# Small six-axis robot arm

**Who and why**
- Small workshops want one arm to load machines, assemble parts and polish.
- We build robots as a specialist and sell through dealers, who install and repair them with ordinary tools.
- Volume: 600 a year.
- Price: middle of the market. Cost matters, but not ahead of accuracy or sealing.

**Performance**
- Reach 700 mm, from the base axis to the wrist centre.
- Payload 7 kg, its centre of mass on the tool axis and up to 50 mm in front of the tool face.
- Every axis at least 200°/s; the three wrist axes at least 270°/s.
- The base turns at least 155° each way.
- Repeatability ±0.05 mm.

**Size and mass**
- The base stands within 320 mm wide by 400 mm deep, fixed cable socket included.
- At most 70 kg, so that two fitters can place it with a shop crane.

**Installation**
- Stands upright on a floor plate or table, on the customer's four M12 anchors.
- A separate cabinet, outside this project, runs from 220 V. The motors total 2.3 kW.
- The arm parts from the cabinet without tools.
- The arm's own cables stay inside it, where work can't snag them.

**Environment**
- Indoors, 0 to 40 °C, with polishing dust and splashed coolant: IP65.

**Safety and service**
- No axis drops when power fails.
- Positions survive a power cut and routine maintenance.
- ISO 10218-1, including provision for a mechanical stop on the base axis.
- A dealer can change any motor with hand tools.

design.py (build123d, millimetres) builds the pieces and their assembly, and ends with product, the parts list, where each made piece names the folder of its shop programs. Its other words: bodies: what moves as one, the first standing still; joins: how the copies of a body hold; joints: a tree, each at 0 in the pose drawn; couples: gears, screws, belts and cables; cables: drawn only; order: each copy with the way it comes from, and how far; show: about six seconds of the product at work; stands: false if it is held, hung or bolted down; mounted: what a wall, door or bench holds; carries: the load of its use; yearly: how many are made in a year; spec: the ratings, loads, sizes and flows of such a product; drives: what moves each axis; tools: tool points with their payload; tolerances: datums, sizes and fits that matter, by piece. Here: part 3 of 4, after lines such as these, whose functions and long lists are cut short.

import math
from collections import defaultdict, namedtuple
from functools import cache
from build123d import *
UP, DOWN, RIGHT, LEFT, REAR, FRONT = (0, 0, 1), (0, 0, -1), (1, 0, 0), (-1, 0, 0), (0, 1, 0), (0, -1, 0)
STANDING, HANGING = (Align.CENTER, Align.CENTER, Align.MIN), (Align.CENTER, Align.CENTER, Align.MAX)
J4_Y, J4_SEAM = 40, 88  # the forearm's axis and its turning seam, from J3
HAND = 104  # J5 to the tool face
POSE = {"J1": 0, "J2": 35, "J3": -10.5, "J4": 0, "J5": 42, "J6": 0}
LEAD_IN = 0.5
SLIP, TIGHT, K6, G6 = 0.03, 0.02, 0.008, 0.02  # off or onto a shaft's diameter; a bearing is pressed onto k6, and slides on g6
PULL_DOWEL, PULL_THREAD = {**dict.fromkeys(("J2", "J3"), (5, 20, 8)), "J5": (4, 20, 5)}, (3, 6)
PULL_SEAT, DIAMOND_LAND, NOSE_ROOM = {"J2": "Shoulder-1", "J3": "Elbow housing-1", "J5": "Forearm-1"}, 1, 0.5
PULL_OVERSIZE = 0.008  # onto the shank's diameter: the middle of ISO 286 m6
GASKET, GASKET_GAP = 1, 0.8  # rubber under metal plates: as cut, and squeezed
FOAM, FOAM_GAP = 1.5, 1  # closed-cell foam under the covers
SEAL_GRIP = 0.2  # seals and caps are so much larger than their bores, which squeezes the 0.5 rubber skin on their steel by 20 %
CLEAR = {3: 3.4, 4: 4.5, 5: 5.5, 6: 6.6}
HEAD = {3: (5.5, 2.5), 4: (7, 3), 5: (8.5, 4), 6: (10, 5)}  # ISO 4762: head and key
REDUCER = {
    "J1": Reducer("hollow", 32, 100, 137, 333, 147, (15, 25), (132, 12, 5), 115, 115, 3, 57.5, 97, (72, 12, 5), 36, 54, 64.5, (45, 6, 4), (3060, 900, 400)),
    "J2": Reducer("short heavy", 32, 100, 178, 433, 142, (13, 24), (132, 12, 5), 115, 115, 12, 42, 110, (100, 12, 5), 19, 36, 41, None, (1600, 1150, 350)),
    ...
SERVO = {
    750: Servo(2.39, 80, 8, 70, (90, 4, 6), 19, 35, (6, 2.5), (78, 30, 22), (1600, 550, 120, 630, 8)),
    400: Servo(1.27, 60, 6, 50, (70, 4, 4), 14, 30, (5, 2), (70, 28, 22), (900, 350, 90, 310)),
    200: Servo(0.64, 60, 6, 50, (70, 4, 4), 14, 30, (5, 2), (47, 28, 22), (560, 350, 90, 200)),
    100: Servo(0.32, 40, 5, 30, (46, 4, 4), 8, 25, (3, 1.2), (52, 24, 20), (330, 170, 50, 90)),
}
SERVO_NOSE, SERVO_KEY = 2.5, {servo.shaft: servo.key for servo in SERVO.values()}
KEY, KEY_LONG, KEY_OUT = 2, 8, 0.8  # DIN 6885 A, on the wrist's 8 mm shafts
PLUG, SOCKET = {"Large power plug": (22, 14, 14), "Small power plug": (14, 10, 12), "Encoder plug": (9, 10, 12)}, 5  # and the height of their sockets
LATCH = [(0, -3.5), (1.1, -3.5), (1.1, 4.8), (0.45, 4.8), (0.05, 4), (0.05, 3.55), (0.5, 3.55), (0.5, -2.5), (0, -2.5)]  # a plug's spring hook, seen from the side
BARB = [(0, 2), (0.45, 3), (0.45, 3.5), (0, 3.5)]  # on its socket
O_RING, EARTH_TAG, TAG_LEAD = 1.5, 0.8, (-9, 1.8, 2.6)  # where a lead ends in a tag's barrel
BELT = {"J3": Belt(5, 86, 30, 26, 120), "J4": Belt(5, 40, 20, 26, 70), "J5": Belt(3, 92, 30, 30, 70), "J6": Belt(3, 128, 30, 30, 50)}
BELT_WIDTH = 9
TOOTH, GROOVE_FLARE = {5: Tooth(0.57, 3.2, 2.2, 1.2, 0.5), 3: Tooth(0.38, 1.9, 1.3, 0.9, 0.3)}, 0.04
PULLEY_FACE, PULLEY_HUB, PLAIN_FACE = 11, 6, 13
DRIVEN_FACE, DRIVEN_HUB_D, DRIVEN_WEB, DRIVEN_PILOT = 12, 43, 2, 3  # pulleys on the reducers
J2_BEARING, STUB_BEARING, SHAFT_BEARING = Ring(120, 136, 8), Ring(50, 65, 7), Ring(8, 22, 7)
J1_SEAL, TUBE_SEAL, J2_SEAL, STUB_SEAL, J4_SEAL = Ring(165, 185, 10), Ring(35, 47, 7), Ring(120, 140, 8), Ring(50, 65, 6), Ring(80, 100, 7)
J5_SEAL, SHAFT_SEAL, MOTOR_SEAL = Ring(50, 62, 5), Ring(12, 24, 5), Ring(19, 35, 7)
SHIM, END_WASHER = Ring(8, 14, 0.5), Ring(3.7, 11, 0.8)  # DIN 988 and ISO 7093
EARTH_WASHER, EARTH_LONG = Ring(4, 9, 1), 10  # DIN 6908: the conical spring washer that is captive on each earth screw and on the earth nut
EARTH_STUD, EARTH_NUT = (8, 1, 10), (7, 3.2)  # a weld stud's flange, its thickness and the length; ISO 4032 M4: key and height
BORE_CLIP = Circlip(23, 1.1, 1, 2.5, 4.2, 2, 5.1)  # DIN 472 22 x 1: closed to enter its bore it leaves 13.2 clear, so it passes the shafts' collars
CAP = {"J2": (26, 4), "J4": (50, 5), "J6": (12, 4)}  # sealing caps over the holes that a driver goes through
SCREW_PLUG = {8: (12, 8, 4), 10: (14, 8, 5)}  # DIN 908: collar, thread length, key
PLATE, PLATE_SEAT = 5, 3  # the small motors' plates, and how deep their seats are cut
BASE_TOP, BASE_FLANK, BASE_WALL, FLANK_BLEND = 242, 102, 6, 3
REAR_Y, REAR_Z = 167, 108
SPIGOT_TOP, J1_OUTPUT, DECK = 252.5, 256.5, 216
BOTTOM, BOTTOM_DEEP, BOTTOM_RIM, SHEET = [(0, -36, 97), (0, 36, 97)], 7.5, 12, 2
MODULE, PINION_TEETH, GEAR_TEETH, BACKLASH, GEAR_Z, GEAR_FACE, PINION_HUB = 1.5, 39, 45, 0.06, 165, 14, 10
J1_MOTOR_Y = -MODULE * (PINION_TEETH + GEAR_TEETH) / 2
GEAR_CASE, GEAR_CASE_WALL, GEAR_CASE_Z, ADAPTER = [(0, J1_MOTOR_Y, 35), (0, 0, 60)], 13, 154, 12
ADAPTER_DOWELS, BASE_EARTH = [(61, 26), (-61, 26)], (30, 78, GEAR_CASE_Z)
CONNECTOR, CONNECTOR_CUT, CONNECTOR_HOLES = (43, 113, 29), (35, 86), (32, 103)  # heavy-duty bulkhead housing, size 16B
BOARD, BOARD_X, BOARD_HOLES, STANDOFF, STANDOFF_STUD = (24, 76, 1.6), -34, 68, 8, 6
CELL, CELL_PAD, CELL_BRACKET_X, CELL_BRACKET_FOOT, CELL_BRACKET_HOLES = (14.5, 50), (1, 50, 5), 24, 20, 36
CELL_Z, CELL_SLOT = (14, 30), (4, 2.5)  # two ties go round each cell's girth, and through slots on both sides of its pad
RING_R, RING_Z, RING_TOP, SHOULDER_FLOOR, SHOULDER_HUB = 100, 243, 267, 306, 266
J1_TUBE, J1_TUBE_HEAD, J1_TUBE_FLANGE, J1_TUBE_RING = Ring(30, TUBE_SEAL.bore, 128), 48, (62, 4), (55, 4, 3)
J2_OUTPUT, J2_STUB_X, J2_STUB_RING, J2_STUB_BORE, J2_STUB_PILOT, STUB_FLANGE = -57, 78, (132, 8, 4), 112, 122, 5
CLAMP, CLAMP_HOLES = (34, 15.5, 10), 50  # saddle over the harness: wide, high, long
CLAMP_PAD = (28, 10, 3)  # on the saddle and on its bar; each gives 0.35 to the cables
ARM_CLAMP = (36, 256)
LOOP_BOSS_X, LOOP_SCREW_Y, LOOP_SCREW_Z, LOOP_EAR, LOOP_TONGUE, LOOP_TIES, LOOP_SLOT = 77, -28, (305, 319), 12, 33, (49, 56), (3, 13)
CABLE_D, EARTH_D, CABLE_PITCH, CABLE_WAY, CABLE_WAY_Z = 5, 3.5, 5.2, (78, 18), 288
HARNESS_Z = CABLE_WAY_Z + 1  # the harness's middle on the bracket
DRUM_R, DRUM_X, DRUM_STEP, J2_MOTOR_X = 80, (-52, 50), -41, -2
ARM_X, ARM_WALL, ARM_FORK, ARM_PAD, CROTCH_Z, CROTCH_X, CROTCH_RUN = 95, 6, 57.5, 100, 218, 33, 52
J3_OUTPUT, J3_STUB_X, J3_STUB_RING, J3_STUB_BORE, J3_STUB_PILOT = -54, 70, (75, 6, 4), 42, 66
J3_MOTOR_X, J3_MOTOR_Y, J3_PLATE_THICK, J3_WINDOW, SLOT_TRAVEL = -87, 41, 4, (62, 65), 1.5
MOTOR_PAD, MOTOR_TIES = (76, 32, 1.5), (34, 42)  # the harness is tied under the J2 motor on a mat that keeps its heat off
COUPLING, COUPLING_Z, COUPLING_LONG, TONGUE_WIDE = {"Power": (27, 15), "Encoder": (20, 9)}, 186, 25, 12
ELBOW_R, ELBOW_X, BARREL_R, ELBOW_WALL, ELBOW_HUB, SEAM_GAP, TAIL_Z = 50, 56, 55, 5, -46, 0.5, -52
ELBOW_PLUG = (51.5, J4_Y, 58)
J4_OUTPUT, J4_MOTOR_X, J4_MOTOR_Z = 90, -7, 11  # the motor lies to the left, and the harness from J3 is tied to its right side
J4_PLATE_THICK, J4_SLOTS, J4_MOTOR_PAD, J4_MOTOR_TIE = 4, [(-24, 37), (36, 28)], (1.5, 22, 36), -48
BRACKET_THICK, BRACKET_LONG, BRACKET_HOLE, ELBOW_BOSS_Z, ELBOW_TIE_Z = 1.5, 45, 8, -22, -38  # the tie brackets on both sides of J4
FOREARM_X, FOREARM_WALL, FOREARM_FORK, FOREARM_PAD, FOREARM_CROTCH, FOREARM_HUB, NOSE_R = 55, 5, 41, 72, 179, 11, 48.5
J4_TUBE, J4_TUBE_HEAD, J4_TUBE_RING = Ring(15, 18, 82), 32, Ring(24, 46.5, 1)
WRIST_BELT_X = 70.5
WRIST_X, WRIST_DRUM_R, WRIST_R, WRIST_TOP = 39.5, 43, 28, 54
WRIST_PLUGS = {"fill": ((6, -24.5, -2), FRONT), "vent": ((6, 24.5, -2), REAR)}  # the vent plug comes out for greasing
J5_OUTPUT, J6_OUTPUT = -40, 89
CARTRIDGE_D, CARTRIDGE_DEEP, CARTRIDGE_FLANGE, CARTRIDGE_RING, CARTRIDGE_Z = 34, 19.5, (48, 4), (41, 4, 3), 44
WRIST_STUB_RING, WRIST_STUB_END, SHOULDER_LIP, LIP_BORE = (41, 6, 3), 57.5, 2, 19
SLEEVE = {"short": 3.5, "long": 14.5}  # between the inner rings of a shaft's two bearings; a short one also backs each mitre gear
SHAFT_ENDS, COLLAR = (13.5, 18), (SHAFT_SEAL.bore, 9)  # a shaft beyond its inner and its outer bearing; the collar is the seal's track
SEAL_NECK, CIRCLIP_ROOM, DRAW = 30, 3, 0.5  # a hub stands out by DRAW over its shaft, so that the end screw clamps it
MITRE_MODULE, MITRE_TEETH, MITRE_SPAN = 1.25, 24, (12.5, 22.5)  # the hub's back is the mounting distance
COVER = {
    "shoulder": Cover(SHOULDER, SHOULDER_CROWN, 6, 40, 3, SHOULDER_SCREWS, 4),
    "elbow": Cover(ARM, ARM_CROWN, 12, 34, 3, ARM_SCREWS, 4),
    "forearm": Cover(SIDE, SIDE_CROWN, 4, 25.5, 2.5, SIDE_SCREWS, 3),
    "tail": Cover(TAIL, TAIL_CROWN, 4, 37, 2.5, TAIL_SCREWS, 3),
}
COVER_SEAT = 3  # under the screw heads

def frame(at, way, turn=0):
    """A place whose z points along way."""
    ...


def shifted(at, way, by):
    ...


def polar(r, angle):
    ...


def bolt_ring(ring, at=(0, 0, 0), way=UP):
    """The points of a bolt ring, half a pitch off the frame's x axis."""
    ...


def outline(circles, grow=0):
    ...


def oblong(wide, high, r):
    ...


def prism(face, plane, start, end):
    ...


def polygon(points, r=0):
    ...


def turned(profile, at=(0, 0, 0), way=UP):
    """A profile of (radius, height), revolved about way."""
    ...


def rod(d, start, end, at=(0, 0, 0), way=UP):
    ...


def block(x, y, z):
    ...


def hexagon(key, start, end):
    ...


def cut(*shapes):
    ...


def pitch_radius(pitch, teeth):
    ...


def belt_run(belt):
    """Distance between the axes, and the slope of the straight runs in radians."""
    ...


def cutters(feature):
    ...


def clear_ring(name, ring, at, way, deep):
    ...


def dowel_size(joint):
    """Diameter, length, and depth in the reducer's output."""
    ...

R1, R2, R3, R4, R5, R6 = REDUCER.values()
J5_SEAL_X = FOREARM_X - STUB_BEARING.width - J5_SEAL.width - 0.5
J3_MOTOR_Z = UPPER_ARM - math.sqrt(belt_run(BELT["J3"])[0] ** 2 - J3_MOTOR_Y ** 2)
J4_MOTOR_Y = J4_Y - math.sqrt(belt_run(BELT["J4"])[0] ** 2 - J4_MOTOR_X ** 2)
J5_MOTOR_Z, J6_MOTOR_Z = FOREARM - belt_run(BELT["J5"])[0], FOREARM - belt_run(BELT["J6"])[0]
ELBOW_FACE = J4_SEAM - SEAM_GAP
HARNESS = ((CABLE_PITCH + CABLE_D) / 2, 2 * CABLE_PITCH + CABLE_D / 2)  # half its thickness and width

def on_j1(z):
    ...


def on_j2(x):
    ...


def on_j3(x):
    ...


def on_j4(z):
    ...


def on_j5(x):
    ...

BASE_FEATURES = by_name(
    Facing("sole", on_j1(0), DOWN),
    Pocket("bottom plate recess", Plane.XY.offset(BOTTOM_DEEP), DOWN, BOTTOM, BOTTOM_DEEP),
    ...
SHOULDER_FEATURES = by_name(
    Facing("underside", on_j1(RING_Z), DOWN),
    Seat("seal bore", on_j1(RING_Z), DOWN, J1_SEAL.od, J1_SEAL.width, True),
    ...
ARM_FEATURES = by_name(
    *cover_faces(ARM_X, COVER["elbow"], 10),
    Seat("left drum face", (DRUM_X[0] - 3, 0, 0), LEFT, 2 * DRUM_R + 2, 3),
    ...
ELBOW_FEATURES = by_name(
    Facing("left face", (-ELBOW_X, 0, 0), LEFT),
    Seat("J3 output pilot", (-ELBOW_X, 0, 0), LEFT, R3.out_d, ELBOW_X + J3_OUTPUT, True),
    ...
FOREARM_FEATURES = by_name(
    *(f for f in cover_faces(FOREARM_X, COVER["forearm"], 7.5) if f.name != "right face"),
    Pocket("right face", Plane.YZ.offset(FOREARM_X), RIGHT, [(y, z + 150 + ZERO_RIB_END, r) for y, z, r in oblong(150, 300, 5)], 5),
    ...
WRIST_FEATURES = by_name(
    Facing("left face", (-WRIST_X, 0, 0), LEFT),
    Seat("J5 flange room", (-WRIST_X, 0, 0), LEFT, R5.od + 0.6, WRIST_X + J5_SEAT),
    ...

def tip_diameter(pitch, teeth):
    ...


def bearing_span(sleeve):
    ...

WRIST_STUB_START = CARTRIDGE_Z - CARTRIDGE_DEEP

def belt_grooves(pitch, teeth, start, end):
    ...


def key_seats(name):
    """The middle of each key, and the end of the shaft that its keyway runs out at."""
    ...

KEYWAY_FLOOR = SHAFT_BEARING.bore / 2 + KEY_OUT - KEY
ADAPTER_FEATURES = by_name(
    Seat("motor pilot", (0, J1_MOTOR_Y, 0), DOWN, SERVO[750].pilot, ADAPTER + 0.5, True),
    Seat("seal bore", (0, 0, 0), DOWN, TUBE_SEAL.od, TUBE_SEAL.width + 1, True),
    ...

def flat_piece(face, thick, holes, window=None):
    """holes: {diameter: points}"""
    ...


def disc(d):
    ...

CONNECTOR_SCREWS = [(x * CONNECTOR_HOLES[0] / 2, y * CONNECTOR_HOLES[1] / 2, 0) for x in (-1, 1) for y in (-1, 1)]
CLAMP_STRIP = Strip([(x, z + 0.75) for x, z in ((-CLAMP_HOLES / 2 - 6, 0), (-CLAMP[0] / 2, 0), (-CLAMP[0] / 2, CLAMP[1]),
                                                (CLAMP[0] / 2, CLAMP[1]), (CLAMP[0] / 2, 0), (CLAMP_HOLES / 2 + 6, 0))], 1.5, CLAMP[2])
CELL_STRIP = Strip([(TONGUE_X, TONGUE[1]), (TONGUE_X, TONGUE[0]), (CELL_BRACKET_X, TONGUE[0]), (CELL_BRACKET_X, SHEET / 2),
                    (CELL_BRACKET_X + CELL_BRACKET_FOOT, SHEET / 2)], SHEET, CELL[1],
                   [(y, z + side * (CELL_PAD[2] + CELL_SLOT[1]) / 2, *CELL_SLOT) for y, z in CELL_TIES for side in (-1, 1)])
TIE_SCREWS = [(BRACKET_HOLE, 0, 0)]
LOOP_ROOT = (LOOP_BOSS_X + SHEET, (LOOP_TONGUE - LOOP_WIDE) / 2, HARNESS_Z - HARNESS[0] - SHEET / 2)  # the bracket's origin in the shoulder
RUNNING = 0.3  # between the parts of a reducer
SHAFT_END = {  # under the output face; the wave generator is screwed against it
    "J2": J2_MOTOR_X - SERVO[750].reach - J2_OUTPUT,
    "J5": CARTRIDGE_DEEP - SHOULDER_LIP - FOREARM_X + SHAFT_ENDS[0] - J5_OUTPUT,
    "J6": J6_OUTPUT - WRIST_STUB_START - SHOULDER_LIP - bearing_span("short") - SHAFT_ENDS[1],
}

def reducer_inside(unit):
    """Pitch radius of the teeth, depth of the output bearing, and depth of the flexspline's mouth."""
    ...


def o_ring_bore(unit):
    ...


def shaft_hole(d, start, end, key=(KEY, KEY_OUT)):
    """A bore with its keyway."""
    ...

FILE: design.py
def wave_generator(joint):
    """Hollow with a ring of threads, or bored and keyed to order."""
    unit = REDUCER[joint]
    teeth, bearing, mouth = reducer_inside(unit)
    with BuildPart() as generator:
        add(rod(unit.hub - SLIP, -unit.tail, -bearing - 1))
        add(rod(2 * (teeth - 1 - RUNNING), -mouth, 0.35 * unit.size - mouth))
        if unit.in_ring:
            add(rod(unit.bore + 5, -bearing - 2, -0.5))
            cut(rod(unit.bore, -unit.tail, 0), *(rod(unit.in_ring[2], 0, 2.5 * unit.in_ring[2], at) for at in bolt_ring(unit.in_ring, (0, 0, -unit.tail))))
        elif unit.bore == SHAFT_BEARING.bore:
            ends = (-SHAFT_END[joint], 0) if joint == "J5" else (-unit.tail, -SHAFT_END[joint])
            cut(*shaft_hole(unit.bore + TIGHT, *ends), rod(CLEAR[3], -unit.tail, 0))
        else:
            cut(*shaft_hole(unit.bore, -unit.tail, -SHAFT_END[joint], SERVO_KEY[unit.bore]), rod(CLEAR[6], -unit.tail, 0))
    return generator.part


def servo_corner(servo):
    return servo.ring[0] / math.sqrt(8) - HEAD[servo.ring[2]][0] / 2 - 0.5


def servo_section(servo, start, end):
    """The square frame, relieved at the corners for the screws."""
    relief = Pos(servo_corner(servo) + 15, servo_corner(servo) + 15) * outline(oblong(30, 30, 3))
    return prism(outline(oblong(servo.frame, servo.frame, 1)) - [Rot(0, 0, 90 * k) * relief for k in range(4)], Plane.XY, start, end)


@cache
def servo_stator(watts):
    """The mounting face is z = 0 and the shaft points up."""
    servo = SERVO[watts]
    with BuildPart() as stator:
        extrude(outline(oblong(servo.frame, servo.frame, servo.frame / 13)), servo.flange, dir=DOWN)
        add(servo_section(servo, -servo.lengths[0], -servo.flange))
        Cylinder((servo.pilot - SLIP) / 2, SERVO_NOSE, align=STANDING)
        cut(*cutters(clear_ring("", servo.ring, (0, 0, 0), UP, servo.flange)))
        cut(rod(servo.frame / 2 + 1, 8 - servo.lengths[0], -12), rod(servo.shaft + 0.1, -servo.lengths[0], 3))
        if watts == 750:  # its nose closes a gear room, and holds an oil seal
            cut(rod(MOTOR_SEAL.od, SERVO_NOSE - MOTOR_SEAL.width, SERVO_NOSE))
    return stator.part


@cache
def servo_brake(watts):
    """It carries the sockets for the power and the encoder plug."""
    servo = SERVO[watts]
    start, end = -servo.lengths[0] - servo.lengths[1], -servo.lengths[0]
    with BuildPart() as brake:
        add(servo_section(servo, start, end))
        cut(rod(0.6 * servo.frame + 1, end - 8, end), rod(servo.shaft + 0.1, start, end))
        for name, place in plug_places(watts).items():
            add(place * (prism(outline(oblong(*PLUG[name][:2], 1)), Plane.XY, 0, SOCKET) + plug_latch(name, BARB) - plug_nose(name)))
    return brake.part


@cache
def servo_encoder(watts):
    servo = SERVO[watts]
    start, end = -sum(servo.lengths), -sum(servo.lengths[:2])
    with BuildPart() as encoder:
        add(rod(0.85 * servo.frame, start, end))
        chamfer(encoder.edges().sort_by(Axis.Z)[0], 2)
        cut(block((-50, 50), (servo.frame / 2 - PLUG[power_plug(watts)][1] - 2, 50), (start, end)), rod(servo.shaft + 1, end - 9, end))
    return encoder.part


@cache
def servo_rotor(watts):
    """Shaft with its key, magnets and brake disc."""
    servo = SERVO[watts]
    r = servo.shaft / 2
    with BuildPart() as rotor:
        add(rod(servo.shaft, -sum(servo.lengths[:2]) - 8, servo.reach))
        chamfer(rotor.edges().sort_by(Axis.Z)[-1], LEAD_IN)
        add([rod(servo.frame / 2, 8.3 - servo.lengths[0], -12.3), rod(0.6 * servo.frame, -servo.lengths[0] - 6, -servo.lengths[0] - 2)])
        add(block((0, r + servo.key[1]), (-servo.key[0] / 2, servo.key[0] / 2), (5, servo.reach - 2)))
        if watts > 100:
            cut(rod(servo.key[0], servo.reach - 14, servo.reach))
    return rotor.part


def power_plug(watts):
    return "Large power plug" if watts > 100 else "Small power plug"


def plug_places(watts):
    """On every servo the power socket lies at -x and the encoder's at +x."""
    servo, power, encoder = SERVO[watts], power_plug(watts), "Encoder plug"
    gap = servo.frame / 10 - 3
    return {name: Pos(side * (PLUG[other][0] + gap) / 2, (servo.frame - PLUG[name][1]) / 2 - 1, -sum(servo.lengths[:2]) - SOCKET)
            for name, other, side in ((power, encoder, -1), (encoder, power, 1))}


def plug_nose(name):
    """The encoder's is round with a key; a power plug has two unequal rows with a wall between. Neither enters the other's socket."""
    wide, deep, _ = PLUG[name]
    high, row = (0, SOCKET - 1), deep / 2 - 1
    if name == "Encoder plug":
        return [rod(6.5, *high) + block((-0.75, 0.75), (0, 4), high)]
    return [block((1 - wide / 2, wide / 2 - 1), (1, row), high), block((1 - wide / 2, wide / 4), (-row, -1), high)]


def plug_latch(name, profile):
    return Pos(0, PLUG[name][1] / 2) * prism(polygon(profile), Plane.YZ, -1.5, 1.5)


@cache
def motor_plug(name):
    with BuildPart() as plug:
        Box(*PLUG[name], align=HANGING)
        fillet(plug.edges().filter_by(Axis.Z), 1)
        add([*plug_nose(name), plug_latch(name, LATCH)])
    return plug.part


@cache
def flanged_pulley(pitch, teeth, bore):
    """The belt's middle is z = 0, with the hub below it."""
    half, tips = PULLEY_FACE / 2, tip_diameter(pitch, teeth)
    with BuildPart() as pulley:
        Cylinder(tips / 2, PULLEY_FACE)
        cut(*belt_grooves(pitch, teeth, -half, half))
        add([rod(tips + 4, half, half + 1), rod(tips + 4, -half - 1, -half), rod(2 * bore + 2, -half - 1 - PULLEY_HUB, -half)])
        cut(*shaft_hole(bore, -20, 20, SERVO_KEY[bore]), *(rod(3, 0, 20, (0, 0, PULLEY_SCREW_Z), way) for way in (RIGHT, REAR)))
    return pulley.part


@cache
def plain_pulley():
    """Without flanges, so that the belt slides on; the end screw lies in its recess."""
    belt, half = BELT["J5"], PLAIN_FACE / 2
    with BuildPart() as pulley:
        Cylinder(tip_diameter(belt.pitch, belt.driven) / 2, PLAIN_FACE)
        cut(*belt_grooves(belt.pitch, belt.driven, -half, half))
        cut(*shaft_hole(SHAFT_BEARING.bore, -half, half), rod(END_WASHER.od + 2, SHAFT_ENDS[1] - COLLAR[1] + DRAW - half, half))
    return pulley.part


PULLEY_SCREW_Z = -(PULLEY_FACE + PULLEY_HUB) / 2 - 1


def timing_belt(joint):
    """The driver's axis is the origin, and the driven one lies along x."""
    belt = BELT[joint]
    land, wide, deep, back, _ = TOOTH[belt.pitch]
    (centres, slope), r1, r2 = belt_run(belt), pitch_radius(belt.pitch, belt.driver), pitch_radius(belt.pitch, belt.driven)
    run, wrap, sin, cos = centres * math.cos(slope), r2 * (math.pi - 2 * slope), math.sin(slope), math.cos(slope)

    def along(s, h):
        if s < run:
            return (r1 + h) * sin + s * cos, (r1 + h) * cos - s * sin
        if s < run + wrap:
            x, y = polar(r2 + h, 90 - math.degrees(slope + (s - run) / r2))
            return centres + x, y
        if s < 2 * run + wrap:
            return centres + (r2 + h) * sin - (s - run - wrap) * cos, -(r2 + h) * cos - (s - run - wrap) * sin
        return polar(r1 + h, math.degrees(slope - (s - 2 * run - wrap) / r1) - 90)

    flank = [(0.48 * wide, 0), (0.44 * wide, 0.55 * deep), (0.18 * wide, 0.93 * deep)]
    tooth = [(-s, h) for s, h in flank] + flank[::-1]
    with BuildPart() as loop:
        inside = Wire.make_polygon([along((k + 0.5) * belt.pitch + s, 0.03 - land - h) for k in range(belt.teeth) for s, h in tooth])
        extrude(Face(outline([(0, 0, r1), (centres, 0, r2)], back).outer_wire(), [inside]), BELT_WIDTH / 2, both=True)
    return loop.part


@cache
def mitre_gear():
    """The pitch cone's apex is the origin, and the hub points up."""
    m, r = MITRE_MODULE, MITRE_MODULE * MITRE_TEETH / 2
    heel = Plane((r, 0, r), x_dir=(1, 0, -1), z_dir=(1, 0, 1))
    half = [(-1.4 * m, 1.06 * m), (-0.6 * m, 0.91 * m), (0, 0.74 * m), (0.5 * m, 0.55 * m), (m, 0.31 * m)]
    points = [heel.from_local_coords(p) for p in half + [(h, -w) for h, w in half[::-1]]]
    toe, root = 0.78, 1.25 * m / math.sqrt(2)
    tooth = Solid.make_loft([Wire.make_polygon([p * size for p in points]) for size in (toe, 1)], ruled=True)
    with BuildPart() as gear:
        add(turned([(0, MITRE_SPAN[0]), (toe * (r - root) - 0.05, MITRE_SPAN[0]), (r - root, r + root),
                    (r - root - 2, r + root + 2), (9, r + root + 2), (9, MITRE_SPAN[1]), (0, MITRE_SPAN[1])]))
        with PolarLocations(0, MITRE_TEETH):
            add(tooth)
        cut(*shaft_hole(SHAFT_BEARING.bore + TIGHT, *MITRE_SPAN))
    return gear.part


@cache
def bearing_ring(size, outer):
    """The outer ring is drawn with the seals and the row of balls, which runs in the inner ring's groove; it stands on z = 0."""
    bore, od, wide = size.bore / 2, size.od / 2, size.width
    race, land, ball = od - 0.3 * (od - bore), bore + 0.32 * (od - bore), (od - bore) / 2
    groove = [(land, wide / 2 - 0.4 * ball), (land - 0.2 * ball, wide / 2 - 0.2 * ball)]
    half = [(bore, 0), (land, 0), *groove]
    if outer:
        half = [*((r + 0.05, z) for r, z in groove[::-1]), (land + 0.05, 0.25), (race, 0.25), (race, 0), (od - 0.3, 0), (od, 0.3)]
    return turned(half + [(r, wide - z) for r, z in half[::-1]])


@cache
def lip_seal(size):
    lip, od, wide = size.bore / 2 - 0.15, (size.od + SEAL_GRIP) / 2, size.width
    return turned([(lip + 1, 0), (od, 0), (od, wide - 0.5), (od - 0.5, wide), (od - 2, wide), (od - 2, 2),
                   (lip + 2.5, 2), (lip + 2.5, wide - 1), (lip + 1, wide - 1), (lip, wide - 2)])


def washer(size):
    return rod(size.od, 0, size.width) - rod(size.bore, 0, size.width)


@cache
def parallel_key():
    with BuildPart() as key:
        with BuildSketch():
            SlotOverall(KEY_LONG, KEY)
        extrude(amount=KEY)
    return key.part


def o_ring(bore):
    return Solid.make_torus((bore + O_RING) / 2, O_RING / 2)


def sealing_cap(joint):
    r, high = (CAP[joint][0] + SEAL_GRIP) / 2, CAP[joint][1]
    return turned([(0, high), (r, high), (r, LEAD_IN), (r - LEAD_IN, 0), (r - 2, 0), (r - 2, high - 2), (0, high - 2)])


def cell():
    return turned([(0, -CELL[1] / 2), (CELL[0] / 2, -CELL[1] / 2), (CELL[0] / 2, CELL[1] / 2), (0, CELL[1] / 2)])


@cache
def circlip(inner, outer, thick):
    with BuildPart() as clip:
        Cylinder(outer / 2, thick, align=STANDING)
        cut(rod(inner, 0, thick), block((-outer, 0), (-inner / 10, inner / 10), (0, thick)))
    return clip.part


@cache
def bore_circlip():
    """Sprung into its groove; the ring thins toward its two lugs."""
    clip, r = BORE_CLIP, BORE_CLIP.groove / 2
    with BuildPart() as ring:
        with BuildSketch():
            Circle(r)
            with Locations((-0.2 * clip.wide, 0)):
                Circle(r - 0.8 * clip.wide, mode=Mode.SUBTRACT)
            eye_r = r - clip.lug + clip.hole
            eyes = [polar(eye_r, 180 + side * math.degrees(math.asin((clip.gap / 2 + clip.hole) / eye_r))) for side in (-1, 1)]
            Rectangle(r, clip.gap + clip.hole, align=(Align.MAX, Align.CENTER), mode=Mode.SUBTRACT)
            with Locations(*eyes):
                Circle(clip.hole)
                Circle(clip.hole / 2, mode=Mode.SUBTRACT)
        extrude(amount=clip.thick)
    return ring.part


def dowel_nose(joint):
    """A pull dowel's nose: its diameter over the lands, and its length."""
    d, _, deep = PULL_DOWEL[joint]
    return d - TIGHT / 2 - SLIP, deep - NOSE_ROOM


def pull_dowel(joint):
    """The nose bears on two lands, so it clocks the link and leaves the centring to the pilot.
    A puller's screw goes into the outer end; the shank's flat lets the air out, and is turned away from the joint's axis."""
    (d, long, _), (over, nose) = PULL_DOWEL[joint], dowel_nose(joint)
    shank, flank, edge = d + PULL_OVERSIZE, math.tan(math.radians(30)), (d - PULL_THREAD[0]) / 4
    tip = (math.sqrt(over ** 2 - DIAMOND_LAND ** 2) + DIAMOND_LAND / flank) / 2
    with BuildPart() as pin:
        add(turned([(0, 0), (over / 2 - LEAD_IN, 0), (over / 2, LEAD_IN), (over / 2, nose), (shank / 2 - LEAD_IN, nose),
                    (shank / 2, nose + LEAD_IN), (shank / 2, long - edge), (shank / 2 - edge, long), (0, long)]))
        with BuildSketch():
            Circle(d)
            Polygon((tip * flank, 0), (0, tip), (-tip * flank, 0), (0, -tip), align=None, mode=Mode.SUBTRACT)
        extrude(amount=nose, mode=Mode.SUBTRACT)
        cut(rod(PULL_THREAD[0], long - PULL_THREAD[1], long), block((d / 2 - 0.1, d), (-d, d), (0, long)))
    return pin.part


@cache
def cap_screw(d, length):
    head, key = HEAD[d]
    with BuildPart() as screw:
        Cylinder(head / 2, d, align=STANDING)
        Cylinder(d / 2, length, align=HANGING)
        cut(hexagon(key, 0.45 * d, d))
    return screw.part


@cache
def set_screw(d, length):
    with BuildPart() as screw:
        Cylinder(d / 2, length, align=HANGING)
        cut(hexagon(d / 2, -2, 0))
    return screw.part


@cache
def screw_plug(d):
    collar, length, key = SCREW_PLUG[d]
    with BuildPart() as plug:
        Cylinder(collar / 2, 3, align=STANDING)
        Cylinder(d / 2, length, align=HANGING)
        cut(hexagon(key, -1, 3))
    return plug.part


@cache
def standoff():
    with BuildPart() as post:
        add([hexagon(5.5, 0, STANDOFF), rod(3, -STANDOFF_STUD, 0)])
        cut(rod(3, STANDOFF - 5, STANDOFF))
    return post.part


def round_motor(servo, pad, half_width):
    """A servo's frame, with two layers of cables on a mat at one side."""
    half, corner = servo.frame / 2, servo_corner(servo)
    return [(-half - pad - 2 * HARNESS[0], half_width), (-half, corner), (-corner, half), (corner, half), (half, corner)]


MOTOR_HALF, CELL_SEAT = SERVO[750].frame / 2, CELL[0] / 2 + CELL_PAD[0]
TIED = {  # half of what each tie is drawn round
    "Cell": [(0, CELL_PAD[2] / 2), (CELL_SEAT + SHEET, CELL_PAD[2] / 2)],  # and the cell itself
    "Loop": [(side * LOOP_TONGUE / 2, HARNESS[0] + SHEET / 2) for side in (-1, 1)],
    "Harness": [(-HARNESS[0], HARNESS[1] - 1.5), (HARNESS[0], CELL_STRIP.wide / 2), (HARNESS[0] + SHEET, CELL_STRIP.wide / 2)],
    "Motor": round_motor(SERVO[750], MOTOR_PAD[2], HARNESS[1]),
    "J4 motor": round_motor(SERVO[200], J4_MOTOR_PAD[0], HARNESS[1] - CABLE_PITCH),
    "Coupling": [(-COUPLING["Power"][1] - COUPLING["Encoder"][1], COUPLING["Encoder"][0] / 2), (-COUPLING["Power"][1], COUPLING["Power"][0] / 2),
                 (0, COUPLING["Power"][0] / 2), (SHEET, TONGUE_WIDE / 2)],
    "Bundle": [(-HARNESS[0], TONGUE_WIDE / 2 + 0.5), (HARNESS[0], TONGUE_WIDE / 2 + 0.5), (HARNESS[0] + BRACKET_THICK, TONGUE_WIDE / 2)],
}
TIE = {name: (2.5, 200) for name in TIED} | {"Motor": (4.8, 370), "J4 motor": (4.8, 370), "Loop": (4.8, 200)}


@cache
def cable_tie(name):
    half, wide = TIED[name], TIE[name][0]
    inside, x = polygon([(a, -b) for a, b in half] + half[::-1]), half[-1][0]
    if name == "Cell":
        inside = (inside + disc(CELL[0])).face()
    with BuildPart() as tie:
        extrude(Face(inside.outer_wire().offset_2d(1)), wide / 2, both=True)
        add(block((x, x + 4), (-2.5, 2.5), (-wide / 2 - 1, wide / 2 + 1)))
        extrude(inside, wide, both=True, mode=Mode.SUBTRACT)
    return tie.part


@cache
def clamp_pad():
    with BuildPart() as pad:
        Box(*CLAMP_PAD, align=STANDING)
    return pad.part


def coupling(name):
    wide, thick = COUPLING[name]
    with BuildPart() as pair:
        Box(thick, wide, COUPLING_LONG, align=STANDING)
        add(block((-3, 3), (0, wide / 2 + 3), (12, 22)))  # latch
    return pair.part


@cache
def earth_tag():
    """Its barrel takes the lead that comes and the one that goes on."""
    with BuildPart() as tag:
        extrude(outline([(0, 0, 4), (-8, 0, 2)]), EARTH_TAG, dir=UP)
        add(prism(Pos(0, TAG_LEAD[2]) * outline(oblong(2 * EARTH_D + 1, EARTH_D + 1, 2)), Plane.YZ, TAG_LEAD[0] - 3, TAG_LEAD[0] + 3))
        cut(rod(4.3, 0, EARTH_TAG))
    return tag.part


@cache
def earth_screw():
    with BuildPart() as screw:
        add([Pos(0, 0, EARTH_WASHER.width) * cap_screw(4, EARTH_LONG), rod(EARTH_WASHER.od, 0, EARTH_WASHER.width)])
    return screw.part


def earth_stud():
    flange, thick, long = EARTH_STUD
    with BuildPart() as stud:
        add([rod(flange, 0, thick), rod(4, thick, long)])
    return stud.part


def earth_nut():
    top = EARTH_WASHER.width + EARTH_NUT[1]
    with BuildPart() as nut:
        add([washer(EARTH_WASHER), hexagon(EARTH_NUT[0], EARTH_WASHER.width, top)])
        cut(rod(4, 0, top))
    return nut.part


def connector_gasket():
    return flat_piece(outline(oblong(*CONNECTOR[:2], 4)), GASKET, {CLEAR[4]: CONNECTOR_SCREWS}, outline(oblong(*CONNECTOR_CUT, 2)))


def connector():
    wide, long, high = CONNECTOR
    with BuildPart() as housing:
        extrude(outline(oblong(wide, long, 4)), 4, dir=UP)
        extrude(outline(oblong(wide, long - 20, 5)), high, dir=UP)
        extrude(outline(oblong(CONNECTOR_CUT[0] - 1, CONNECTOR_CUT[1] - 4, 2)), 12, dir=DOWN)  # the insert's crimp side
        cut(prism(outline(oblong(wide - 8, long - 28, 2)), Plane.XY, high - 10, high))
        cut(*(rod(CLEAR[4], 0, 4, at) for at in CONNECTOR_SCREWS))
        for y in (-1, 1):  # latches
            latch = block((-wide / 2 - 2, wide / 2 + 2), (-7, 7), (-4, 4)) - block((4 - wide / 2, wide / 2 - 4), (-7, 7), (-1, 4))
            add(Pos(0, y * (long / 2 - 19), high - 9) * latch)
    return housing.part


# ================================================================ where each copy lies, in the order of assembly
ARM_AT = Pos(on_j2(0)) * Rot(-POSE["J2"], 0, 0)
ELBOW_AT = ARM_AT * Pos(on_j3(0)) * Rot(90 - POSE["J3"], 0, 0)
FOREARM_AT = ELBOW_AT * Pos(on_j4(J4_SEAM))
WRIST_AT = FOREARM_AT * Pos(on_j5(0)) * Rot(-POSE["J5"], 0, 0)
HOME = {  # the frame that each body's places are given in
    **dict.fromkeys(["base", "shoulder", "J1 input", "J1 rotor"], Location()),
    **dict.fromkeys(["upper arm", "J2 rotor", "J3 input", "J3 rotor"], ARM_AT),
    **dict.fromkeys(["elbow", "J4 input", "J4 rotor"], ELBOW_AT),
    **dict.fromkeys(["forearm", "J5 input", "J5 rotor", "J6 rotor"], FOREARM_AT),
    **dict.fromkeys(["wrist", "flange", "J6 input", "J6 cross shaft"], WRIST_AT),
}
places, bodies, joins = defaultdict(list), {body: [] for body in HOME}, []
motors, reducers, belts, lead_ends, tags = {}, {}, [], {}, {}


def fit(piece, body, at=Location(), home=None):
    places[piece].append(HOME[home or body] * at)
    bodies[body].append(f"{piece}-{len(places[piece])}")
    return bodies[body][-1]


def point_in(body, at):
    return [round(v, 4) for v in (HOME[body] * Pos(at)).position]


def way_in(body, way, at=Location()):
    return [round(v, 7) for v in (HOME[body] * at * Pos(way)).position - (HOME[body] * at).position]


def put(copies, body, way, travel=300):
    return {"put": [copies] if isinstance(copies, str) else list(copies), "from": way_in(body, way), "travel": travel}


def group(name, steps, body, way):
    return [{"group": name, "steps": steps}, put("@" + name, body, way)]


def screws(size, body, points, way, grip, at=Location(), home=None):
    copies = [fit(f"Screw {size}", body, at * frame(shifted(point, way, grip), way), home) for point in points]
    return {"put": copies, "from": way_in(home or body, way, at), "travel": 300}


def screws_into(size, body, holes, grip):
    return screws(size, body, holes.points, holes.way, grip)


def pressed(copy, into):
    joins.append([copy, into, "press"])
    return copy


def fit_reducer(joint, home, at, way, housing, output, generator, turn=0, output_turn=0):
    """The unit, the O-ring in the face of its flange, and the dowel in its output, unless the link slides on sideways."""
    unit, place = REDUCER[joint], frame(at, way)
    reducers[joint] = [fit(f"{joint} reducer housing", housing, place, home), fit(f"{joint} reducer output", output, frame(at, way, output_turn), home),
                       fit(f"{joint} wave generator", generator, frame(at, way, turn), home)]
    side, face = (1, -unit.flange[0]) if joint == "J3" else (-1, -unit.flange[1])
    ring = fit(f"O-ring {o_ring_bore(unit)}", housing, place * Pos(0, 0, face - side * (1.2 - O_RING / 2)), home)
    dowel = [] if joint in PULL_DOWEL else [fit_dowel(joint, output, frame(at, way, output_turn), home)]
    return [{"put": reducers[joint]}, put(ring, home, shifted((0, 0, 0), way, side)), *dowel]


def fit_dowel(joint, body, output, home=None):
    d, long, deep = dowel_size(joint)
    kind, seat, room = ("Pull dowel", PULL_SEAT[joint], NOSE_ROOM) if joint in PULL_DOWEL else ("Dowel", reducers[joint][1], 0)
    pin = fit(f"{kind} {d}x{long}", body, output * Pos(REDUCER[joint].out_ring[0] / 2, 0, room - deep), home)
    return {"put": [pressed(pin, seat)], "from": way_in(home or body, UP, output), "travel": 80}


def generator_screw(joint, size, home, at, way, spins, output):
    """It goes in through the output flange, and a cap closes the hole."""
    cap = fit(f"{joint} sealing cap", output, frame(shifted(at, way, -CAP[joint][1] - 0.5), way), home)
    return [screws(size, spins, [at], way, -reducer_inside(REDUCER[joint])[1] - 1, home=home), put(pressed(cap, reducers[joint][1]), home, way)]


def fit_servo(joint, watts, body, at, way, turn, rotor_turn):
    place = frame(at, way, turn)
    motors[joint] = [fit(f"Servo {watts} W stator", body, place), fit(f"Servo {watts} W rotor", f"{joint} rotor", frame(at, way, rotor_turn)),
                     fit(f"Servo {watts} W brake", body, place), fit(f"Servo {watts} W encoder", body, place)]
    if watts == 750:
        motors[joint].append(fit("Servo 750 W oil seal", body, place * Pos(0, 0, SERVO_NOSE - MOTOR_SEAL.width)))
    lead_ends[joint] = [(name, body, place * plug) for name, plug in plug_places(watts).items()]
    return {"put": motors[joint]}


def fit_plugs(joint):
    (_, body, place), plugs = lead_ends[joint][0], [fit(*plug) for plug in lead_ends[joint]]
    joins.extend([plug, motors[joint][2], "snap"] for plug in plugs)
    return {"put": plugs, "from": way_in(body, DOWN, place), "travel": 150}


def fit_earth(body, at, name=None, fastener="Earth screw"):
    """A tag on bare metal, under a sprung screw or nut of its own. Its leads are tied or clamped before they reach a joint."""
    tags[name or body] = body, at
    return [{"put": [fit(piece, body, at * Pos(0, 0, z))], "from": way_in(body, UP, at), "travel": 300} for piece, z in (("Earth tag", 0), (fastener, EARTH_TAG))]


def fit_bearing(name, outer, inner, at, seat=None):
    """seat: the copy that the outer ring is pressed into; without one it is pushed in between a lip and a circlip."""
    ring = fit(f"{name} outer ring", outer, at)
    return [pressed(ring, seat) if seat else ring, fit(f"{name} inner ring", inner, at, outer)]


def belt_turns(joint, driver, driven, way):
    """How the belt lies about its driver's axis, and how both pulleys are turned to take its teeth."""
    belt, reach = BELT[joint], (frame(driver, way).inverse() * Pos(driven)).position
    centres, slope = belt_run(belt)
    lie = math.degrees(math.atan2(reach.Y, reach.X))
    first = (belt.pitch / 2 - centres * math.cos(slope)) % belt.pitch
    return (lie, lie + 90 + math.degrees(belt.pitch / 2 / pitch_radius(belt.pitch, belt.driver) - slope),
            lie + 90 - math.degrees(first / pitch_radius(belt.pitch, belt.driven) + slope))


def fit_hub(piece, body, at, z, servo, screw=(3, 4), ways=(RIGHT, REAR)):
    """A wheel slid onto a servo's keyed shaft; one set screw bears on the key, and a second on the shaft."""
    steps = [{"put": [fit(piece, body, at)], "from": way_in(body, UP, at), "travel": 60}]
    for way, seat in zip(ways, (servo.shaft / 2 + servo.key[1], servo.shaft / 2)):
        grub = fit("Set screw M{}x{}".format(*screw), body, at * frame(shifted((0, 0, z), way, seat + screw[1]), way))
        steps.append({"put": [grub], "from": way_in(body, way, at), "travel": 60})
    return steps


def belt_motor(joint, watts, body, at, way, turn, plate, pulley, belt_at, turns, screw):
    """A servo with its slotted plate and pulley, built on the bench."""
    servo = SERVO[watts]
    return [fit_servo(joint, watts, body, at, way, turn, turns[1]), put(fit(plate[0], body, frame(at, way, plate[1])), body, way),
            screws(screw, body, bolt_ring(servo.ring), DOWN, servo.flange, frame(at, way, turn)),
            *fit_hub(pulley, f"{joint} rotor", frame(belt_at, way, turns[1]), PULLEY_SCREW_Z, servo)]


def fit_belt(joint, body, at, way, turns, follower, driver, drive):
    belt = fit(f"{joint} belt", body, frame(at, way, turns[0]))
    belts.append({"follows": f"{joint} rotor", "drive": drive, "between": [follower, driver], "belt": belt})
    # An endless belt: it is hung on the motor's pulley, and slides sideways onto the driven one, which has no flanges.
    # A spring balance then pulls the motor along its slots with the belt's preload, while the plate's screws are tightened.
    # At the drives' peaks the belts of J3 to J6 pass 87, 47, 54 and 29 N, so every return strand keeps 8 N or more.
    # With the arm at zero a line is painted across the driven pulley and the part behind it, so that a new belt goes on at the same teeth.
    return {"put": [belt], "in_place": "wound"}


def shaft_unit(housing, shaft, sleeve, body, spins, at, mitre, pulley):
    """The bearings are pressed onto the shaft, and go into the housing with it; at: the lip that the inner one sits on.
    A mitre gear is clamped against a sleeve and a shim, which is picked to give the mounting distance within 0.05."""
    def step(copies, way):
        return {"put": copies, "from": way_in(body, way, at), "travel": 80}

    def wheel(piece, middle, end, way):
        face = shifted((0, 0, end), way, DRAW)
        return [step([fit(piece, spins, at * Pos(0, 0, middle))], way), step([fit("End washer", spins, at * frame(face, way))], way),
                screws("M3x8", spins, [face], way, END_WASHER.width, at)]

    span, spindle = bearing_span(sleeve), fit(shaft, spins, at)
    lower, upper = (fit_bearing("Shaft bearing", body, spins, at * Pos(0, 0, z)) for z in (0, span - SHAFT_BEARING.width))
    between, clip = fit(f"{sleeve.title()} sleeve", spins, at * Pos(0, 0, SHAFT_BEARING.width)), fit("Bore circlip", body, at * Pos(0, 0, span))
    joins.extend([[lower[1], spindle, "press"], [upper[1], spindle, "press"], [clip, housing, "snap"]])
    steps = [{"put": [housing]}, {"group": spins, "steps": [{"put": [spindle]}, *(step(copies, DOWN) for copies in (upper, [between], lower))]},
             step(["@" + spins], UP), step([clip], UP)]
    if pulley:
        steps.append(step([pressed(fit("Shaft seal", body, at * frame((0, 0, span + CIRCLIP_ROOM + SHAFT_SEAL.width), DOWN)), housing)], UP))
    if mitre:
        steps += [step([fit(piece, spins, at * Pos(0, 0, -SLEEVE["short"] - under))], DOWN) for piece, under in (("Short sleeve", 0), ("Shim", SHIM.width))]
    else:
        joins.append([fit("Shaft circlip", spins, at * Pos(0, 0, -0.8)), spindle, "snap"])
        steps.append(step(joins[-1][:1], DOWN))
    (inner_key, inner_end), (outer_key, outer_end) = key_seats(shaft)
    steps.append(step([fit("Key", spins, at * frame((KEYWAY_FLOOR, 0, z), RIGHT, 90)) for z in (inner_key, outer_key)], RIGHT))
    if mitre:
        steps += wheel("Mitre gear", -SLEEVE["short"] - SHIM.width - MITRE_SPAN[1], inner_end, DOWN)
    if pulley:
        steps += wheel("Plain pulley", span + COLLAR[1] + PLAIN_FACE / 2, outer_end, UP)
    return steps


def fit_cover(name, piece, body, at, way, size, turn=0):
    cover, face = COVER[name], frame(at, RIGHT if way[0] else UP)
    gasket = fit(f"{name.title()} gasket", body, face * Pos(0, 0, min(sum(way), 0) * FOAM))
    points = [tuple((face * Pos(a, b)).position) for a, b, _ in cover.screws]
    return [put(gasket, body, way), put(fit(piece, body, frame(shifted(at, way, FOAM_GAP), way, turn)), body, way),
            screws(size, body, points, way, FOAM_GAP + COVER_SEAT)]


def fit_clamp(body, at, features):
    """Two screws draw a padded saddle onto a padded bar, with the harness between."""
    place, steps = frame(at, RIGHT), []
    for piece, z, pad_z, side in (("Coupling bracket", 0, SHEET, RIGHT), ("Cable clamp", SHEET, SHEET + CLAMP[1] - CLAMP_PAD[2], LEFT)):
        half, pad = fit(piece, body, place * Pos(0, 0, z)), fit("Clamp pad", body, place * Pos(0, 0, pad_z))
        joins.append([pad, half, "glue"])
        steps += group(f"{body} {piece.lower()}", [{"put": [half]}, put(pad, body, side)], body, RIGHT)
    return [*steps, screws_into("M4x12", body, features["clamp screws"], SHEET + CLAMP_STRIP.thick)]


def tied(name, body, at, *held):
    tie = fit(f"{name} tie", body, at)
    joins.extend([tie, copy, "tie"] for copy in held)
    return {"put": [tie], "in_place": "tied"}

def fit_bracket(body, at, way, tie_z):
    """way: where its screw comes from, as the bracket sees it."""
    bracket = fit("Tie bracket", body, at)
    return [{"put": [bracket], "from": way_in(body, way, at), "travel": 150}, screws("M4x10", body, TIE_SCREWS, way, BRACKET_THICK * (way == UP), at),
            tied("Bundle", body, at * Pos(-HARNESS[0] - BRACKET_THICK / 2, 0, tie_z), bracket)]


J1_MOTOR, J3_MOTOR, J4_MOTOR = (0, J1_MOTOR_Y, GEAR_CASE_Z - ADAPTER), (J3_MOTOR_X, J3_MOTOR_Y, J3_MOTOR_Z), (J4_MOTOR_X, J4_MOTOR_Y, J4_MOTOR_Z)
J5_MOTOR, J6_MOTOR = (PLATE_SEAT - FOREARM_X, 0, J5_MOTOR_Z), (FOREARM_X - PLATE_SEAT, 0, J6_MOTOR_Z)
J4_MOTOR_SIDE = J4_MOTOR_X + SERVO[200].frame / 2
J3_BELT = (J3_OUTPUT - R3.tail - DRIVEN_WEB - DRIVEN_FACE / 2, J3_MOTOR_Y, J3_MOTOR_Z)
J4_BELT = (J4_MOTOR_X, J4_MOTOR_Y, J4_OUTPUT - R4.tail - DRIVEN_WEB - DRIVEN_FACE / 2)
J5_BELT, J6_BELT = (-WRIST_BELT_X, 0, J5_MOTOR_Z), (WRIST_BELT_X, 0, J6_MOTOR_Z)
J3_TURNS, J4_TURNS = belt_turns("J3", J3_BELT, on_j3(0), LEFT), belt_turns("J4", J4_BELT, on_j4(0), UP)
J5_TURNS, J6_TURNS = belt_turns("J5", J5_BELT, on_j5(0), LEFT), belt_turns("J6", J6_BELT, on_j5(0), RIGHT)
GEAR_TURN, PINION_TURN, MITRE_TURN = -90, 90 + 180 / PINION_TEETH, 180 / MITRE_TEETH - J6_TURNS[2] - POSE["J5"]
J3_PULLEY, J4_PULLEY = frame(on_j3(J3_OUTPUT - R3.tail), LEFT, J3_TURNS[2]), frame(on_j4(J4_OUTPUT - R4.tail), DOWN, -J4_TURNS[2])
PANEL, INSIDE = (frame((0, REAR_Y + GASKET_GAP, REAR_Z), way) for way in (REAR, FRONT))
LOOP_BRACKET = Plane(LOOP_ROOT, x_dir=UP, z_dir=LEFT).location
PLATE_EARTH = (34, -46, 0)  # a stud is welded to the plate's inside, so no hole goes through it there
COUPLING_X = {"Power": ARM_X + SHEET + COUPLING["Power"][1] / 2, "Encoder": ARM_X + SHEET + COUPLING["Power"][1] + COUPLING["Encoder"][1] / 2}
CELLS = [(CELL_BRACKET_X + CELL_PAD[0] + (SHEET + CELL[0]) / 2, 0, z) for z in CELL_Z]

# Screws are grade 12.9 and set with thread locker, which also seals the threads that go through a wall.
# The earth screws go dry into holes that don't reach the outside, and their spring washers lock them.
# The covers' screws have a nylon patch instead, and take 0.15 N m (M3) or 0.3 N m (M4).
# The J1 gears run in oil, VG 68, 0.23 litres, to half their width: it is poured in at the flank's plug and drawn off at the front. All else is greased.
# An oil change takes 0.14 litres; the rest stays below the front plug.
# The pull dowels are pressed to a depth stop; at J2 and J5 the press is a bridge on the cover's threads of the same cheek, so no bearing takes its force.
# The three support bearings' outer rings go into warmed seats with retaining compound.
# Flange sealant closes the metal joints round oil and grease: J1 adapter, J1 and J2 motors, reducer outputs, cartridges and stubs. It is not drawn
# The harness is threaded before its contacts go into their plugs, and before clamps and ties close; it has no step here
order = [
    # J1
    {"put": [fit("Base", "base")]},
    put(pressed(fit("J1 seal track", "base", Pos(on_j1(BASE_TOP))), "Base-1"), "base", UP),
    *fit_earth("base", frame(BASE_EARTH, DOWN, 135)),
    *group("J1 reducer", [
        *fit_reducer("J1", "base", on_j1(J1_OUTPUT), UP, "base", "shoulder", "J1 input", GEAR_TURN),
        put(fit("J1 gear", "J1 input", frame(on_j1(GEAR_Z), UP, GEAR_TURN)), "base", DOWN),
        screws("M4x35", "J1 input", bolt_ring(R1.in_ring), DOWN, 0, frame(on_j1(GEAR_Z), UP, GEAR_TURN))], "base", UP),
    screws_into("M5x20", "base", BASE_FEATURES["reducer screws"], R1.flange[1] - R1.flange[0]),
    put([pressed(fit("Dowel 5x16", "base", Pos(x, y, GEAR_CASE_Z - 8)), "Base-1") for x, y in ADAPTER_DOWELS], "base", DOWN),
    *group("J1 adapter", [
        {"put": [fit("J1 motor adapter", "base", Pos(on_j1(J1_MOTOR[2])))]},
        put(pressed(fit("Tube seal", "base", Pos(on_j1(J1_MOTOR[2] + 1))), "J1 motor adapter-1"), "base", DOWN)], "base", DOWN),
    screws_into("M5x16", "base", BASE_FEATURES["adapter screws"], ADAPTER - ADAPTER_FEATURES["screw heads"].deep),
    *group("J1 motor", [
        fit_servo("J1", 750, "base", J1_MOTOR, UP, 0, PINION_TURN),
        *fit_hub("J1 pinion", "J1 rotor", frame((0, J1_MOTOR_Y, GEAR_Z), UP, PINION_TURN), -PINION_HUB / 2, SERVO[750], (5, 6), [RIGHT])], "base", DOWN),
    screws("M6x18", "base", bolt_ring(SERVO[750].ring, J1_MOTOR), DOWN, SERVO[750].flange),
    fit_plugs("J1"),
    *group("shoulder", [
        {"put": [fit("Shoulder", "shoulder")]},
        put(pressed(fit("J1 seal", "shoulder", frame(on_j1(RING_Z + J1_SEAL.width), DOWN)), "Shoulder-1"), "base", DOWN)], "base", UP),
    screws("M5x20", "shoulder", bolt_ring(R1.out_ring, on_j1(SHOULDER_HUB)), UP, 0),
    put(fit("J1 cable tube", "shoulder", Pos(on_j1(SHOULDER_HUB))), "base", UP, 400),
    screws("M3x10", "shoulder", bolt_ring(J1_TUBE_RING, on_j1(SHOULDER_HUB)), UP, J1_TUBE_FLANGE[1]),
    put(pressed(fit("J1 tube liner", "shoulder", Pos(on_j1(SHOULDER_HUB))), "J1 cable tube-1"), "base", UP, 400),
    put(fit("Access gasket", "shoulder", Pos(on_j1(SHOULDER_FLOOR - SHEET - GASKET_GAP))), "base", UP),
    put(fit("Access plate", "shoulder", Pos(on_j1(SHOULDER_FLOOR - SHEET))), "base", UP),
    screws_into("M3x8", "shoulder", SHOULDER_FEATURES["access screws"], SHEET + GASKET_GAP),
    # J2: the arm is lowered into the fork, then pushed left onto its pilot
    {"group": "upper arm", "steps": [
        {"put": [fit("Upper arm", "upper arm")]},
        *group("J2 reducer", fit_reducer("J2", "upper arm", (J2_OUTPUT, 0, 0), LEFT, "upper arm", "shoulder", "J2 rotor", 0, -POSE["J2"]), "upper arm", LEFT),
        screws_into("M5x25", "upper arm", ARM_FEATURES["J2 reducer screws"], R2.flange[1] - R2.flange[0]),
        put(fit_bearing("J2 bearing", "upper arm", "shoulder", frame((DRUM_X[1] - 18, 0, 0), RIGHT), "Upper arm-1"), "base", RIGHT),
        put(pressed(fit("J2 seal", "upper arm", frame((DRUM_X[1] - 1, 0, 0), LEFT)), "Upper arm-1"), "base", RIGHT)]},
    {"put": ["@upper arm"], "path": [[3.5, 0, 0], [0, 0, 300]]},
    fit_dowel("J2", "shoulder", frame(on_j2(J2_OUTPUT), LEFT)),
    screws("M5x20", "shoulder", SHOULDER_FEATURES["J2 output screws"].points, LEFT, 0),
    put(fit("J2 stub", "shoulder", frame(on_j2(J2_STUB_X), RIGHT)), "base", RIGHT),
    screws_into("M4x12", "shoulder", SHOULDER_FEATURES["stub screws"], STUB_FLANGE),
    put(fit_servo("J2", 750, "upper arm", (J2_MOTOR_X, 0, 0), LEFT, 90, 0)["put"], "base", RIGHT),
    screws("M6x20", "upper arm", bolt_ring(SERVO[750].ring, (J2_MOTOR_X, 0, 0), RIGHT), RIGHT, SERVO[750].flange),
    *generator_screw("J2", "M6x16", "upper arm", (J2_OUTPUT, 0, 0), LEFT, "J2 rotor", "shoulder"),
    fit_plugs("J2"),
    put(fit("Motor mat", "upper arm", Pos(MOTOR_TIES[0] - 7, -MOTOR_PAD[1] / 2, -MOTOR_HALF - MOTOR_PAD[2])), "base", RIGHT),
    *(tied("Motor", "upper arm", frame((x, 0, 0), RIGHT, 90), motors["J2"][0]) for x in MOTOR_TIES),  # looped outside the stub, slid in and drawn tight
    # J3
    *group("elbow", [
        {"put": [fit("Elbow housing", "elbow")]},
        put(fit("Screw plug M10", "elbow", frame(ELBOW_PLUG, RIGHT)), "base", RIGHT)], "upper arm", UP),
    fit_dowel("J3", "elbow", frame((J3_OUTPUT, 0, 0), RIGHT)) | {"from": list(LEFT)},  # the ram comes through the left cheek, the anvil through the right
    *group("J3 reducer", [
        *fit_reducer("J3", "upper arm", on_j3(J3_OUTPUT), RIGHT, "upper arm", "elbow", "J3 input", -J3_TURNS[2], 90 - POSE["J3"]),
        put(fit("J3 reducer pulley", "J3 input", J3_PULLEY), "base", LEFT),
        screws("M3x20", "J3 input", bolt_ring(R3.in_ring), UP, DRIVEN_WEB + DRIVEN_FACE, J3_PULLEY)], "base", LEFT),
    screws_into("M3x14", "upper arm", ARM_FEATURES["J3 reducer screws"], R3.flange[1] - R3.flange[0]),
    screws("M4x16", "elbow", bolt_ring(R3.out_ring, (ELBOW_HUB, 0, 0), RIGHT), RIGHT, 0),
    put(fit_bearing("Stub bearing", "elbow", "upper arm", frame((ELBOW_X - 14, 0, 0), RIGHT), "Elbow housing-1"), "base", RIGHT),
    put(pressed(fit("Stub seal", "elbow", frame((ELBOW_X - LEAD_IN, 0, 0), LEFT)), "Elbow housing-1"), "base", RIGHT),
    put(fit("J3 stub", "upper arm", frame(on_j3(J3_STUB_X), RIGHT)), "base", RIGHT),
    screws_into("M4x12", "upper arm", ARM_FEATURES["J3 stub screws"], STUB_FLANGE),
    *group("J3 motor", belt_motor("J3", 400, "upper arm", J3_MOTOR, LEFT, 0, ("J3 motor plate", 180), "J3 motor pulley", J3_BELT, J3_TURNS, "M4x10"),
           "base", LEFT),
    fit_belt("J3", "upper arm", J3_BELT, LEFT, J3_TURNS, "J3 motor pulley-1", "J3 reducer pulley-1", "J3 input"),
    screws_into("M4x12", "upper arm", ARM_FEATURES["motor plate screws"], J3_PLATE_THICK),
    fit_plugs("J3"),
    # J4
    *group("J4 reducer", [
        *fit_reducer("J4", "elbow", on_j4(J4_OUTPUT), UP, "elbow", "forearm", "J4 input", J4_TURNS[2]),
        put(fit("J4 reducer pulley", "J4 input", J4_PULLEY), "elbow", DOWN),
        screws("M3x20", "J4 input", bolt_ring(R4.in_ring), UP, DRIVEN_WEB + DRIVEN_FACE, J4_PULLEY)], "elbow", UP),
    screws_into("M3x16", "elbow", ELBOW_FEATURES["reducer screws"], R4.flange[1] - R4.flange[0]),
    put(pressed(fit("J4 seal", "elbow", Pos(on_j4(ELBOW_FACE - J4_SEAL.width))), "Elbow housing-1"), "elbow", UP),
    {"group": "J4 motor", "steps": belt_motor("J4", 200, "elbow", J4_MOTOR, UP, 0, ("J4 motor plate", 0), "J4 motor pulley", J4_BELT, J4_TURNS, "M4x10")},
    {"put": ["@J4 motor"], "path": [way_in("elbow", move) for move in ((0, 0, -30), (3, 4, 0), (0, 0, -150))]},  # its flange passes a post of the tail cover
    fit_belt("J4", "elbow", J4_BELT, UP, J4_TURNS, "J4 motor pulley-1", "J4 reducer pulley-1", "J4 input"),
    screws_into("M5x14", "elbow", ELBOW_FEATURES["motor plate screws"], J4_PLATE_THICK),
    fit_plugs("J4"),
    put(fit("J4 motor mat", "elbow", Pos(J4_MOTOR_SIDE, J4_MOTOR_Y - J4_MOTOR_PAD[1] / 2, J4_MOTOR_TIE - 10)), "elbow", DOWN),
    tied("J4 motor", "elbow", frame((J4_MOTOR_X, J4_MOTOR_Y, J4_MOTOR_TIE), UP, 180), motors["J4"][2]),
    *group("forearm", [
        {"put": [fit("Forearm", "forearm")]},
        put(pressed(fit("J4 seal track", "forearm", frame((0, 0, SEAM_GAP), DOWN)), "Forearm-1"), "forearm", DOWN)], "forearm", UP),
    put(fit("J4 cable tube", "forearm", Pos(0, 0, FOREARM_HUB)), "forearm", UP, 400),
    put(fit("J4 tube ring", "forearm", Pos(0, 0, FOREARM_HUB)), "forearm", UP, 400),
    screws("M3x16", "forearm", bolt_ring(R4.out_ring, (0, 0, FOREARM_HUB)), UP, J4_TUBE_RING.width),
    put(pressed(fit("J4 sealing cap", "forearm", Pos(0, 0, FOREARM_CROTCH - CAP["J4"][1])), "Forearm-1"), "forearm", UP),
    # the wrist is built on the bench
    *group("wrist", [
        {"put": [fit("Wrist body", "wrist")]},
        *group("J6 cartridge", shaft_unit(fit("Bearing cartridge", "wrist", Pos(0, 0, CARTRIDGE_Z)), "Input shaft", "short", "wrist", "J6 input",
                                          frame((0, 0, WRIST_STUB_START + SHOULDER_LIP), UP, MITRE_TURN), mitre=True, pulley=False), "wrist", UP),
        screws_into("M3x10", "wrist", WRIST_FEATURES["cartridge screws"], CARTRIDGE_FLANGE[1]),
        *group("J6 reducer", fit_reducer("J6", "wrist", (0, 0, J6_OUTPUT), UP, "wrist", "flange", "J6 input", MITRE_TURN, 90), "wrist", UP),
        screws_into("M3x14", "wrist", WRIST_FEATURES["J6 reducer screws"], R6.flange[1] - R6.flange[0]),
        *generator_screw("J6", "M3x20", "wrist", (0, 0, J6_OUTPUT), UP, "J6 input", "flange"),
        put(fit("Tool flange", "flange", frame((0, 0, J6_OUTPUT), UP, 90)), "wrist", UP),
        screws("M4x18", "flange", bolt_ring(R6.out_ring), UP, -5, frame((0, 0, HAND), UP, 90)),
        *group("J5 reducer", fit_reducer("J5", "wrist", (J5_OUTPUT, 0, 0), LEFT, "wrist", "forearm", "J5 input", J5_TURNS[2] - POSE["J5"], -POSE["J5"]),
               "base", LEFT),
        screws_into("M3x14", "wrist", WRIST_FEATURES["J5 reducer screws"], R5.flange[1] - R5.flange[0]),
        *(put(fit("Screw plug M8", "wrist", frame(at, way)), "wrist", way) for at, way in WRIST_PLUGS.values())], "forearm", UP),
    # J5: cartridge and stub centre the wrist, and only then is the reducer's output dowelled and screwed
    *group("J5 cartridge", shaft_unit(fit("Bearing cartridge", "forearm", frame(on_j5(-FOREARM_X), LEFT)), "Input shaft", "short", "forearm", "J5 input",
                                      frame(on_j5(CARTRIDGE_DEEP - SHOULDER_LIP - FOREARM_X), LEFT, J5_TURNS[2]), mitre=False, pulley=True), "base", LEFT),
    screws_into("M3x10", "forearm", FOREARM_FEATURES["cartridge screws"], CARTRIDGE_FLANGE[1]),
    screws("M3x10", "J5 input", [on_j5(J5_OUTPUT + R5.tail)], RIGHT, 0),
    put(pressed(fit("J5 seal", "forearm", frame(on_j5(J5_SEAL_X), RIGHT)), "Forearm-1"), "base", RIGHT),
    put(fit_bearing("Stub bearing", "forearm", "wrist", frame(on_j5(FOREARM_X - STUB_BEARING.width), RIGHT), "Forearm-1"), "base", RIGHT),
    *group("wrist stub", shaft_unit(fit("Wrist stub", "wrist", frame((0, 0, 0), RIGHT)), "Cross shaft", "long", "wrist", "J6 cross shaft",
                                    frame((WRIST_STUB_START + SHOULDER_LIP, 0, 0), RIGHT, J6_TURNS[2] + POSE["J5"]), mitre=True, pulley=True), "base", RIGHT),
    screws_into("M3x20", "wrist", WRIST_FEATURES["stub screws"], WRIST_STUB_END - 4 - WRIST_X),
    fit_dowel("J5", "forearm", frame(on_j5(J5_OUTPUT), LEFT)),
    screws("M3x16", "forearm", FOREARM_FEATURES["J5 output screws"].points, LEFT, 0),
    *group("J5 motor", belt_motor("J5", 100, "forearm", J5_MOTOR, LEFT, -90, ("Wrist motor plate", 0), "Wrist pulley", J5_BELT, J5_TURNS, "M4x10"),
           "base", LEFT),
    fit_belt("J5", "forearm", J5_BELT, LEFT, J5_TURNS, "Wrist pulley-1", "Plain pulley-1", "J5 input"),
    screws_into("M4x12", "forearm", FOREARM_FEATURES["J5 plate screws"], PLATE),
    fit_plugs("J5"),
    # J6
    *group("J6 motor", belt_motor("J6", 100, "forearm", J6_MOTOR, RIGHT, -90, ("Wrist motor plate", 0), "Wrist pulley", J6_BELT, J6_TURNS, "M4x10"),
           "base", RIGHT),
    fit_belt("J6", "forearm", J6_BELT, RIGHT, J6_TURNS, "Wrist pulley-2", "Plain pulley-2", "J6 cross shaft"),
    screws_into("M4x12", "forearm", FOREARM_FEATURES["J6 plate screws"], PLATE),
    fit_plugs("J6"),
    # harness clamps and ties, earth tags, connector plate and bottom
    {"group": "loop bracket", "steps": [  # the harness is tied to it outside the cheek, and drawn back into the cable way with it
        {"put": [fit("Loop bracket", "shoulder", LOOP_BRACKET)]},
        *(tied("Loop", "shoulder", frame((x, 0, HARNESS_Z - SHEET / 2), RIGHT), "Loop bracket-1") for x in LOOP_TIES)]},
    {"put": ["@loop bracket"], "path": [[10, 0, 1], [150, 0, 0]]},
    screws_into("M4x10", "shoulder", SHOULDER_FEATURES["bracket screws"], SHEET),
    *fit_clamp("upper arm", (ARM_X, *ARM_CLAMP), ARM_FEATURES),
    *(put(fit(f"{name} coupling", "upper arm", Pos(x, ARM_CLAMP[0], COUPLING_Z)), "base", RIGHT) for name, x in COUPLING_X.items()),
